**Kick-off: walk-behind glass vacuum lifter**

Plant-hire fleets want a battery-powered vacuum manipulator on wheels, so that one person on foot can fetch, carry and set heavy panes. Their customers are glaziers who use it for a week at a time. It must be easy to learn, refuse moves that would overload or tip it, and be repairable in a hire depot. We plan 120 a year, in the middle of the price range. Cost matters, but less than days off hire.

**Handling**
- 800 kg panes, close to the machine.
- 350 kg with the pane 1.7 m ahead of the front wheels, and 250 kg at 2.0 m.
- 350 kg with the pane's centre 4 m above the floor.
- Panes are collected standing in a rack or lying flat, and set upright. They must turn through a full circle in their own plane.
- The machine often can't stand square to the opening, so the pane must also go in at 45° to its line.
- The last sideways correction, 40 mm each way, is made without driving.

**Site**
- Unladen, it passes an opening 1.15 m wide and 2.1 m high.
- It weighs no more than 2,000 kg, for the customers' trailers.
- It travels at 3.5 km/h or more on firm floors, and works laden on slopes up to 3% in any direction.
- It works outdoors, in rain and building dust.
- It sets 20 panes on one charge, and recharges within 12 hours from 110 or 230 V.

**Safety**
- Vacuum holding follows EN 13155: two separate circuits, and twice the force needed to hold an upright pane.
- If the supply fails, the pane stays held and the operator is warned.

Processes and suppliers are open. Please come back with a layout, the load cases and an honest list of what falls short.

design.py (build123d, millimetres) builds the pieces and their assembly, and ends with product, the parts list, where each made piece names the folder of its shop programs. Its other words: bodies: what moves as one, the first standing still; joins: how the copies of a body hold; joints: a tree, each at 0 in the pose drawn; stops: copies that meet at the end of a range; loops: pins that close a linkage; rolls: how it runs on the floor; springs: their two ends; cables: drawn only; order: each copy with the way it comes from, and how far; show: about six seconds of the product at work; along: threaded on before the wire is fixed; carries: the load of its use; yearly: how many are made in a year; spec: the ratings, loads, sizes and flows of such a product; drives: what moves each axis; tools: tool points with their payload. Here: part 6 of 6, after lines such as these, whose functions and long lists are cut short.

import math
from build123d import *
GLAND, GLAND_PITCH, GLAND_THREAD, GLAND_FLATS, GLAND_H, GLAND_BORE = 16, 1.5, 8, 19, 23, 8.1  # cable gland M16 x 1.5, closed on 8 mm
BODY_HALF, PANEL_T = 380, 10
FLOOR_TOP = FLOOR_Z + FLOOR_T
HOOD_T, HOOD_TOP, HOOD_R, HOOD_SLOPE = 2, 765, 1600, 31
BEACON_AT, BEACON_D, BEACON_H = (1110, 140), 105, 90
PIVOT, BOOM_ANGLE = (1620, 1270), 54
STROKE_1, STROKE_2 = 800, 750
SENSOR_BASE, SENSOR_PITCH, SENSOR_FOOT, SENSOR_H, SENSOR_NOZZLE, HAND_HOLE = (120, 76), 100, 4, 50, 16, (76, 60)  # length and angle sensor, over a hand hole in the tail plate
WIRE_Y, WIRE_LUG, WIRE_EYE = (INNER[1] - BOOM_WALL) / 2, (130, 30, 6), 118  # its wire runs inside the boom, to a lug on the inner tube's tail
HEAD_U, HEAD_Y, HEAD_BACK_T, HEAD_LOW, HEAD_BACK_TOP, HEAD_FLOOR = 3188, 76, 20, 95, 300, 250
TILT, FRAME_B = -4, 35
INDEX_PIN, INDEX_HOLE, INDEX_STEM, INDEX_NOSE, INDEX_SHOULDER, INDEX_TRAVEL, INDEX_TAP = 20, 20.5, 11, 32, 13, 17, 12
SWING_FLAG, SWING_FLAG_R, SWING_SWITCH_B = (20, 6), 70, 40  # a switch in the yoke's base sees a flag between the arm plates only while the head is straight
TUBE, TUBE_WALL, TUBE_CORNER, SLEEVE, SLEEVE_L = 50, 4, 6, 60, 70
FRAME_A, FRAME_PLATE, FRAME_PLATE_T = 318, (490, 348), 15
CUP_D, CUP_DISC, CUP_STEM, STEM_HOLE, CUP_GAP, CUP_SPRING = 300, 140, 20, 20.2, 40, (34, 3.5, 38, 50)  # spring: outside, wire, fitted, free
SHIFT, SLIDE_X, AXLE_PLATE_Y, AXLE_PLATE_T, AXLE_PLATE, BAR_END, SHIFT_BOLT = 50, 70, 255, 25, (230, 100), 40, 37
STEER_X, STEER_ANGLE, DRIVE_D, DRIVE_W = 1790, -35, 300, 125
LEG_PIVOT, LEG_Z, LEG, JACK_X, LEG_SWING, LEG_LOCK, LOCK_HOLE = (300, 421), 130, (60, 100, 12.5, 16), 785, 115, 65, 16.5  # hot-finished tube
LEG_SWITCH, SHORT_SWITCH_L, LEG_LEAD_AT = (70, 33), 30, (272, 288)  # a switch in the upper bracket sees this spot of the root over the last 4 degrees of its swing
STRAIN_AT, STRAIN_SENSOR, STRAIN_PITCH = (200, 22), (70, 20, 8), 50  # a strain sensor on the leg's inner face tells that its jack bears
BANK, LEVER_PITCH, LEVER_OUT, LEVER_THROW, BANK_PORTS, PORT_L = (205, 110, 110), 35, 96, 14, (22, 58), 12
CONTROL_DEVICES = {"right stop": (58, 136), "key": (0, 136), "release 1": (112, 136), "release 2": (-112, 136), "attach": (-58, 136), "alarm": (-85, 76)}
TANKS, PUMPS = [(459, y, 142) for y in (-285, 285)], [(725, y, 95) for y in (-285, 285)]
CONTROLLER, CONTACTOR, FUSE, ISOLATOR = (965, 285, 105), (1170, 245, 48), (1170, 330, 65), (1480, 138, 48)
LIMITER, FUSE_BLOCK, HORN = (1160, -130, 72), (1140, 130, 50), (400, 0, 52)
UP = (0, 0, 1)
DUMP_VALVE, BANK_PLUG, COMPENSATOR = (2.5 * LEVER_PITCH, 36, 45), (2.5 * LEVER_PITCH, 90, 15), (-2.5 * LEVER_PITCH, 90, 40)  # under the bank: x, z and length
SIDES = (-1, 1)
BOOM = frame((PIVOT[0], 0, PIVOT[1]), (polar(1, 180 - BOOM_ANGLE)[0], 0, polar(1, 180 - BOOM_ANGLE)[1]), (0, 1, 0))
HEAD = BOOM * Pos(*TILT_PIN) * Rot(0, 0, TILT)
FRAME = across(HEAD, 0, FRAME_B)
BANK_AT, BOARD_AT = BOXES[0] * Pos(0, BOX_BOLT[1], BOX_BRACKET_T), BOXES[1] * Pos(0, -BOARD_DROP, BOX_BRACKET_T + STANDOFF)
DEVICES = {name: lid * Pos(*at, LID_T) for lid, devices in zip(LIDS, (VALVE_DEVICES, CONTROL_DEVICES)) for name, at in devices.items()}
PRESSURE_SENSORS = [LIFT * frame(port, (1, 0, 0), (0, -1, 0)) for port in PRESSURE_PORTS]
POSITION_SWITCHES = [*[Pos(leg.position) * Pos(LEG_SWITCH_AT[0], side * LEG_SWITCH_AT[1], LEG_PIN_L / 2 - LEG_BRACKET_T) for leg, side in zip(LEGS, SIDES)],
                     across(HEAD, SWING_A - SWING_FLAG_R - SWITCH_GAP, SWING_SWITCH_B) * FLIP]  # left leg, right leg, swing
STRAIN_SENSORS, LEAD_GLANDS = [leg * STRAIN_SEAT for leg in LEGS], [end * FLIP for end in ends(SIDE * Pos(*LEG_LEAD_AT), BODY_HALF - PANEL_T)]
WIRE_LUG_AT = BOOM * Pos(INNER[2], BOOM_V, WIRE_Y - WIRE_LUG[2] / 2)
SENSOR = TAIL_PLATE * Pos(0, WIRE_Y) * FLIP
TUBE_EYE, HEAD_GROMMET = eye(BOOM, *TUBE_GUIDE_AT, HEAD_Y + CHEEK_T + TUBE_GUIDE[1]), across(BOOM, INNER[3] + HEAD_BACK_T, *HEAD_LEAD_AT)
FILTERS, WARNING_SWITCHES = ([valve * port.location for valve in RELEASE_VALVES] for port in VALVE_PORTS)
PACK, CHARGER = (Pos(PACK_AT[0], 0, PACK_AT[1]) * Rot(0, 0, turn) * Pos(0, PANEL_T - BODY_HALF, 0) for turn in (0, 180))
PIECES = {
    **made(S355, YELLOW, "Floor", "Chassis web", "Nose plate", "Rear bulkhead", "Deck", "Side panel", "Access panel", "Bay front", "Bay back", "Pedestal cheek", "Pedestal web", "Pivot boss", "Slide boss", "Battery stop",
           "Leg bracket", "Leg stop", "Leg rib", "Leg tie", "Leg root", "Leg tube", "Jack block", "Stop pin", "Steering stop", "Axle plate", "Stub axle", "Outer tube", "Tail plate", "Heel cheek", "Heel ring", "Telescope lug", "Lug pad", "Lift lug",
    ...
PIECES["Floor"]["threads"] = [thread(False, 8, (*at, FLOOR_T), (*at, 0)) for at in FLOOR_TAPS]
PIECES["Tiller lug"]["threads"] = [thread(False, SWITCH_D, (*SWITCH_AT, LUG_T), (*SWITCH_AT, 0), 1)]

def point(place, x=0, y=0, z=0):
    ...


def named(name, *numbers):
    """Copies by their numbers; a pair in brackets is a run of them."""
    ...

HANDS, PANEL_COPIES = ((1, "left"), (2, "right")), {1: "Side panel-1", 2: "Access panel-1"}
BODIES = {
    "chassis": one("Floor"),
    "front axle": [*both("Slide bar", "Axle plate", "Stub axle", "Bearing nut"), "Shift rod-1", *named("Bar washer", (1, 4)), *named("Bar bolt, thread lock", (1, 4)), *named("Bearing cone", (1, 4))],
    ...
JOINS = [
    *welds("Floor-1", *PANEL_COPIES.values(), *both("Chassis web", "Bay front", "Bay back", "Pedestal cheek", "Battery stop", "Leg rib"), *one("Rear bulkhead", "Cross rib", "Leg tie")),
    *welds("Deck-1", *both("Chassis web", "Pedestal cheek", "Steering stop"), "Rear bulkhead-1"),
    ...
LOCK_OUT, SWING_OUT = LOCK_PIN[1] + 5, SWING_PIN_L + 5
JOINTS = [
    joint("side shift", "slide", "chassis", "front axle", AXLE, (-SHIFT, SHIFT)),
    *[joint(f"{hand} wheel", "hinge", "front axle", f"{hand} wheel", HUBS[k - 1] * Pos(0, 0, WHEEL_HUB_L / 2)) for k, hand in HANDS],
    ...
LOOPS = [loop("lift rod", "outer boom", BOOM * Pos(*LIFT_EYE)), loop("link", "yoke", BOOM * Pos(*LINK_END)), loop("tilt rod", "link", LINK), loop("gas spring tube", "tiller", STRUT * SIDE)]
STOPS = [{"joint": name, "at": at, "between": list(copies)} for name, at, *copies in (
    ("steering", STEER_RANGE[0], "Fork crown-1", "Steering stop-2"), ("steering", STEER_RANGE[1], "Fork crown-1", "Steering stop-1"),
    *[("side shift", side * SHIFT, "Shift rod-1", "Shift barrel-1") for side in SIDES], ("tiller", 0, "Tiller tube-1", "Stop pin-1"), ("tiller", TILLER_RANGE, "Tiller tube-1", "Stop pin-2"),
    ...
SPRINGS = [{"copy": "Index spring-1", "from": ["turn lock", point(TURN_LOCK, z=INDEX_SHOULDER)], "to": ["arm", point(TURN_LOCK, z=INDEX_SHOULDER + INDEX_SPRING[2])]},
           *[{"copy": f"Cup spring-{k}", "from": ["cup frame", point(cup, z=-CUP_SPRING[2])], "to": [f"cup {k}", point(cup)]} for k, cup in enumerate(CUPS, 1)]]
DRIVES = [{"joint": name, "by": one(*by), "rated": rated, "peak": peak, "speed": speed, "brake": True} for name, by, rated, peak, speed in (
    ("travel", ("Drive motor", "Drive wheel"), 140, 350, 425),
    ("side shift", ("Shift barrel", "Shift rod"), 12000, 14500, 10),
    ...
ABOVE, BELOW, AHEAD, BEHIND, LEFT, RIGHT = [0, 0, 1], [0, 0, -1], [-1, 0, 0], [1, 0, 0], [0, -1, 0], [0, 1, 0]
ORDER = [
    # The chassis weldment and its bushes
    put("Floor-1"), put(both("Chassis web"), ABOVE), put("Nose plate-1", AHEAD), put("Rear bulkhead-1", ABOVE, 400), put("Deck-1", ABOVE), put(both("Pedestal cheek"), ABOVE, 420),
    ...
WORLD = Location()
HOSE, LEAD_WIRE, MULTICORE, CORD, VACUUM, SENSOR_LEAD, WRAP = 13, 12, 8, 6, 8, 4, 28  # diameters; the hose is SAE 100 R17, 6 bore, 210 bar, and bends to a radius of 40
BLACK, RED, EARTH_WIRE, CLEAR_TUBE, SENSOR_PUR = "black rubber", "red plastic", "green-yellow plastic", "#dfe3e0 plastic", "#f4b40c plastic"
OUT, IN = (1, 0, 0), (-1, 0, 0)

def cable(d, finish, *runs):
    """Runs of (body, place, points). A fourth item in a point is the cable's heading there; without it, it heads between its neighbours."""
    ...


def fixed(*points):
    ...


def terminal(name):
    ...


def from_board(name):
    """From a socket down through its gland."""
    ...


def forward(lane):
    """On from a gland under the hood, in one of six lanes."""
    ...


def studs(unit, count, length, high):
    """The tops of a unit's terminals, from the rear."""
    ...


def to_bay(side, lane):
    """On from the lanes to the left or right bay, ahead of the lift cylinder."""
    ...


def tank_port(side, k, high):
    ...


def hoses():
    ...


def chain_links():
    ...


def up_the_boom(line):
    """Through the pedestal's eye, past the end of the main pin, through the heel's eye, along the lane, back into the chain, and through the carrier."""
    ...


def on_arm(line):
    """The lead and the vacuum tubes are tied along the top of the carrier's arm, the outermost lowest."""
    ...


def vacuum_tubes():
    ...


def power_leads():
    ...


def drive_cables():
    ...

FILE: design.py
def limiter_cables():
    bank, board, pressures, boom, outputs, drive, legs = studs(LIMITER, 7, 120, 45)
    yield cable(MULTICORE, BLACK, fixed(*from_board("limiter"), (1560, 180, 665), (1400, 150, 660, AHEAD), (1335, 60, 650), (1310, -90, 600), (1200, -125, 400), (*board, BELOW)))
    yield cable(MULTICORE, BLACK, fixed((*bank, ABOVE), (1250, -150, 450), (1400, -170, 640), (1570, -172, 700), (*point(BANK_AT, BANK_PLUG[0], -BANK[1] / 2 - BANK_PLUG[2], BANK_PLUG[1]), ABOVE)))
    yield cable(CORD, BLACK, fixed((*bank, ABOVE), (1265, -160, 450), (1410, -182, 630), (1590, -160, 690), (*point(BANK_AT, DUMP_VALVE[0], -BANK[1] / 2 - DUMP_VALVE[2], DUMP_VALVE[1]), ABOVE)))
    for k, sensor in enumerate(PRESSURE_SENSORS):
        yield cable(CORD, BLACK, fixed((*pressures, ABOVE), (1080, -110, 420), (1010, -20, 480 + 20 * k), (1010, 90, 480 + 20 * k), (1060, 150, 450 + 30 * k)), ("lift barrel", sensor, (0, 0, 45, (0, 0, -1))))
    yield cable(CORD, BLACK, fixed((*outputs, ABOVE), (1070, -150, 450), (1050, -190, 610), (SOLENOID[0], SOLENOID[1] + 24, SOLENOID[2] - 30, LEFT)))  # two cores for the coil, two for the thermal switch
    yield cable(CORD, BLACK, fixed((*outputs, ABOVE), (1055, -120, 470), (1020, 20, 620), (1090, 130, 690), (*BEACON_AT, HOOD_TOP - 18, ABOVE)))
    yield cable(CORD, BLACK, fixed((*drive, ABOVE), (1050, -105, 430), (960, 20, 460), (905, 230, 460), (*CONTROLLER_STUDS[4], BELOW)))
    # Boom sensor: up inside the pedestal and over the main pin, where it slackens as the boom comes down
    yield cable(CORD, BLACK, fixed((*boom, ABOVE), (1200, -115, 400), (1310, -40, 520), (1440, 30, 660), (1530, 20, 1150), (1570, 20, 1285)),
                ("outer boom", BOOM, (25, 45, 22), (-42, 85, 30)), ("outer boom", SENSOR, (-SENSOR_BASE[1] / 2, 0, SENSOR_H / 2, OUT)))
    yield cable(1, "stainless steel", ("outer boom", SENSOR, (0, 0, -SENSOR_NOZZLE, BELOW)), ("inner boom", WIRE_LUG_AT, (-WIRE_LUG[0], 0, WIRE_LUG[2] / 2, OUT)))
    # Swing switch: with the lines to the head, in through its back, and round the yoke's boss
    yield cable(SENSOR_LEAD, BLACK, fixed((*boom, ABOVE), (1190, -115, 470), (1320, -80, 625), (1345, 60, 675), (1420, 118, 680), (1630, 120, 700)), *up_the_boom(0),
                ("inner boom", BOOM, *on_arm(0)), ("inner boom", HEAD_GROMMET, (0, 0, -HEAD_BACK_T, UP), (0, 0, 0, UP)),
                ("inner boom", BOOM, (3380, 110, 0, OUT), (3450, 110, 0, OUT), (3540, 250, 0)), ("yoke", HEAD, (-20, SWING_SWITCH_B, 0, OUT)), ("yoke", POSITION_SWITCHES[2], (0, 0, SHORT_SWITCH_L, BELOW)))
    # Legs: the strain sensor's lead crosses over the end of the leg pin
    for (k, hand), side in zip(HANDS, SIDES):
        x, z = LEG_LEAD_AT
        inward = [[*[(x + dx, side * y, z, (0, -side, 0)) for y in (BODY_HALF, BODY_HALF - PANEL_T - GLAND_H)], (280 + dx, side * 280, 330), (340 + dx, side * 215, 425), (520, side * 150, 445 + dx),
                   (1010, side * 10 - 140, 445 + dx), (*legs, BELOW)] for dx in (-SENSOR_LEAD / 2, SENSOR_LEAD / 2)]
        yield cable(SENSOR_LEAD, SENSOR_PUR, ("chassis", POSITION_SWITCHES[k - 1], (0, 0, SHORT_SWITCH_L, UP), (8, -side * 22, SHORT_SWITCH_L + 22, (0.4, -side, 0))), fixed(*inward[0]))
        yield cable(SENSOR_LEAD, SENSOR_PUR, (f"{hand} leg", STRAIN_SENSORS[k - 1], (0, side * STRAIN_SENSOR[1] / 2, SENSOR_FOOT + 1, (0, side, 0))),
                    (f"{hand} leg", WORLD, (420, side * (BODY_HALF + 8), 270)), fixed((LEG_PIVOT[0], side * LEG_PIVOT[1], z, AHEAD), *inward[1]))


def control_cables():
    for side, hand, lane in ((1, "right", 4), (-1, "left", 1)):
        y, warning = side * PUMPS[1][1], point(WARNING_SWITCHES[side > 0], 0, -11, 32)
        motor = (PUMPS[0][0] + 40, y, FLOOR_TOP + 74, ABOVE)  # the cable's other cores go on from here to the two switches
        yield cable(MULTICORE, BLACK, fixed(*from_board(f"{hand} pump"), *forward(lane + 1), *to_bay(side, 0), (860, y, 330), (845, y, 240), (PUMPS[0][0] + 78, y, FLOOR_TOP + 42, AHEAD)))
        yield cable(CORD, BLACK, fixed(motor, (660, y - 25, 420), (440, y - 25, 460), (*tank_port(side, 0, 78), BELOW)))
        yield cable(CORD, BLACK, fixed(motor, (680, y + 30, 390), (540, y + 48, 420), (*warning, BELOW)))
        yield cable(MULTICORE, BLACK, fixed(*from_board(f"{hand} valve"), *forward(lane), *to_bay(side, 2), (570, side * 265, 480), (*tank_port(side, 2, 98), BELOW)))
    for name in CONTROL_DEVICES:
        (x, wide, z), back = terminal(name), point(DEVICES[name], 0, 0, -45)
        yield cable(CORD, BLACK, fixed((x, wide, z, RIGHT), ((x + back[0]) / 2, (wide + 2 * back[1]) / 3, z + 45), (*back, ABOVE)))
    x, y, z = point(DEVICES["left stop"], 9, 0, -26)
    yield cable(MULTICORE, BLACK, fixed(*from_board("left stop"), (1520, 185, 672), (1400, 135, 690, AHEAD), (1352, 40, 690), (1352, -70, 690), (1418, -120, 755, ABOVE),
                                        (1418, y, z - 40, ABOVE), (x, y, z, BEHIND)))


CONTROLLER_STUDS, SOLENOID = studs(CONTROLLER, 5, 180, 62), point(PACK, -75, 72, 190)  # plus, minus, the motor's two, the control plug
CABLES = [*hoses(), *chain_links(), *vacuum_tubes(), *power_leads(), *drive_cables(), *limiter_cables(), *control_cables()]

CUP_FACE = FRAME * Pos(0, 0, FRAME_A + TUBE + CUP_GAP + 56)
RUN_UP, LEVEL, UPRIGHT = 700, -BOOM_ANGLE, -TILT
SHOW = [{"move": move, "seconds": seconds} for seconds, move in (
    (1.2, {"first telescope": -STROKE_1, "second telescope": -STROKE_2, "boom lift": LEVEL, "head tilt": UPRIGHT, "steering": -STEER_ANGLE, "tiller": 35, "lift lever": -LEVER_THROW}),
    (1.0, {"roll": RUN_UP, "travel": -round(math.degrees(RUN_UP / (DRIVE_D / 2))), "lift lever": 0}),
    (0.5, {"first telescope": 150 - STROKE_1, "side shift": SHIFT, "tiller": 0}),
    (0.2, {"turn lock": INDEX_TRAVEL, "swing lock": SWING_OUT}),
    (1.2, {"frame rotation": 90, "head swing": 45, "boom lift": LEVEL + 15, "head tilt": UPRIGHT - 15}),
    (0.5, {"head swing": 0}),
    (0.2, {"turn lock": 0, "swing lock": 0}),
    (1.4, {"boom lift": LEVEL + 40, "head tilt": UPRIGHT - 40, "first telescope": 0, "second telescope": 0, "side shift": 0}))]

# Load chart, which the limiter holds: 800 kg with the boom drawn in, to 150 out; 400 kg up to 1900 ahead of the tyres, or at full stroke above 25 degrees; 310 kg beyond that.
#   At its cut-out, 105%, the margin against tipping over the front tyres is still 1.5: level and pushed out it cuts at 326 kg (103 bar), and would tip at 490 (132 bar). Drawn in, 800 kg take 124 bar at most.
#   It is for firm ground and wind to 8 m/s: the whole chart up to 2 degrees of slope, up to 4 degrees only drawn in. Laden, the drive starts up 3 degrees.
#   Sideways: on its wheels alone the limiter lets a pane up to 40 degrees, and the boom only to 25 with the head swung or on more than 2 degrees; it then tips at 7 degrees at the least.
#   Beyond that it asks for both legs out and both jacks bearing (from 1 kN; they are set to 5 kN, 12 N m on the key), and tips at 11. The side shift is made before the jacks go down.
#   On a slope: the brake holds 3.2 kN, but only as far as the rear wheel grips. The limiter works out that wheel's load, and stops the travel or the boom before slope and wind ask more than a
#   friction of 0.4 of it and the jacks; concrete gives 0.6. Nose down on its wheels that is 1 degree at full reach, 2.7 with 800 kg drawn in, and the full 4 with 400 kg. It then drives only back.
product = {
    "name": "Walk-behind glazing robot with eight vacuum cups",
    "yearly": 120,
    "pieces": PIECES, "bodies": BODIES, "joins": JOINS, "joints": JOINTS, "loops": LOOPS, "stops": STOPS, "springs": SPRINGS, "drives": DRIVES, "cables": CABLES, "order": ORDER, "show": SHOW,
    "rolls": {"along": AHEAD, "wheels": [["left wheel", *named("Tyre", 1, 2)], ["right wheel", *named("Tyre", 3, 4)]]},
    "tools": [{"on": "Frame plate-1", "at": point(CUP_FACE), "payload_kg": 800}],  # with the boom drawn in
    "carries": [{"on": named("Cup disc", (1, 8)), "newtons": 3925}],
    "spec": {"grams": 1800000, "volts": 24, "watts": 3300, "use": "outdoor"}}
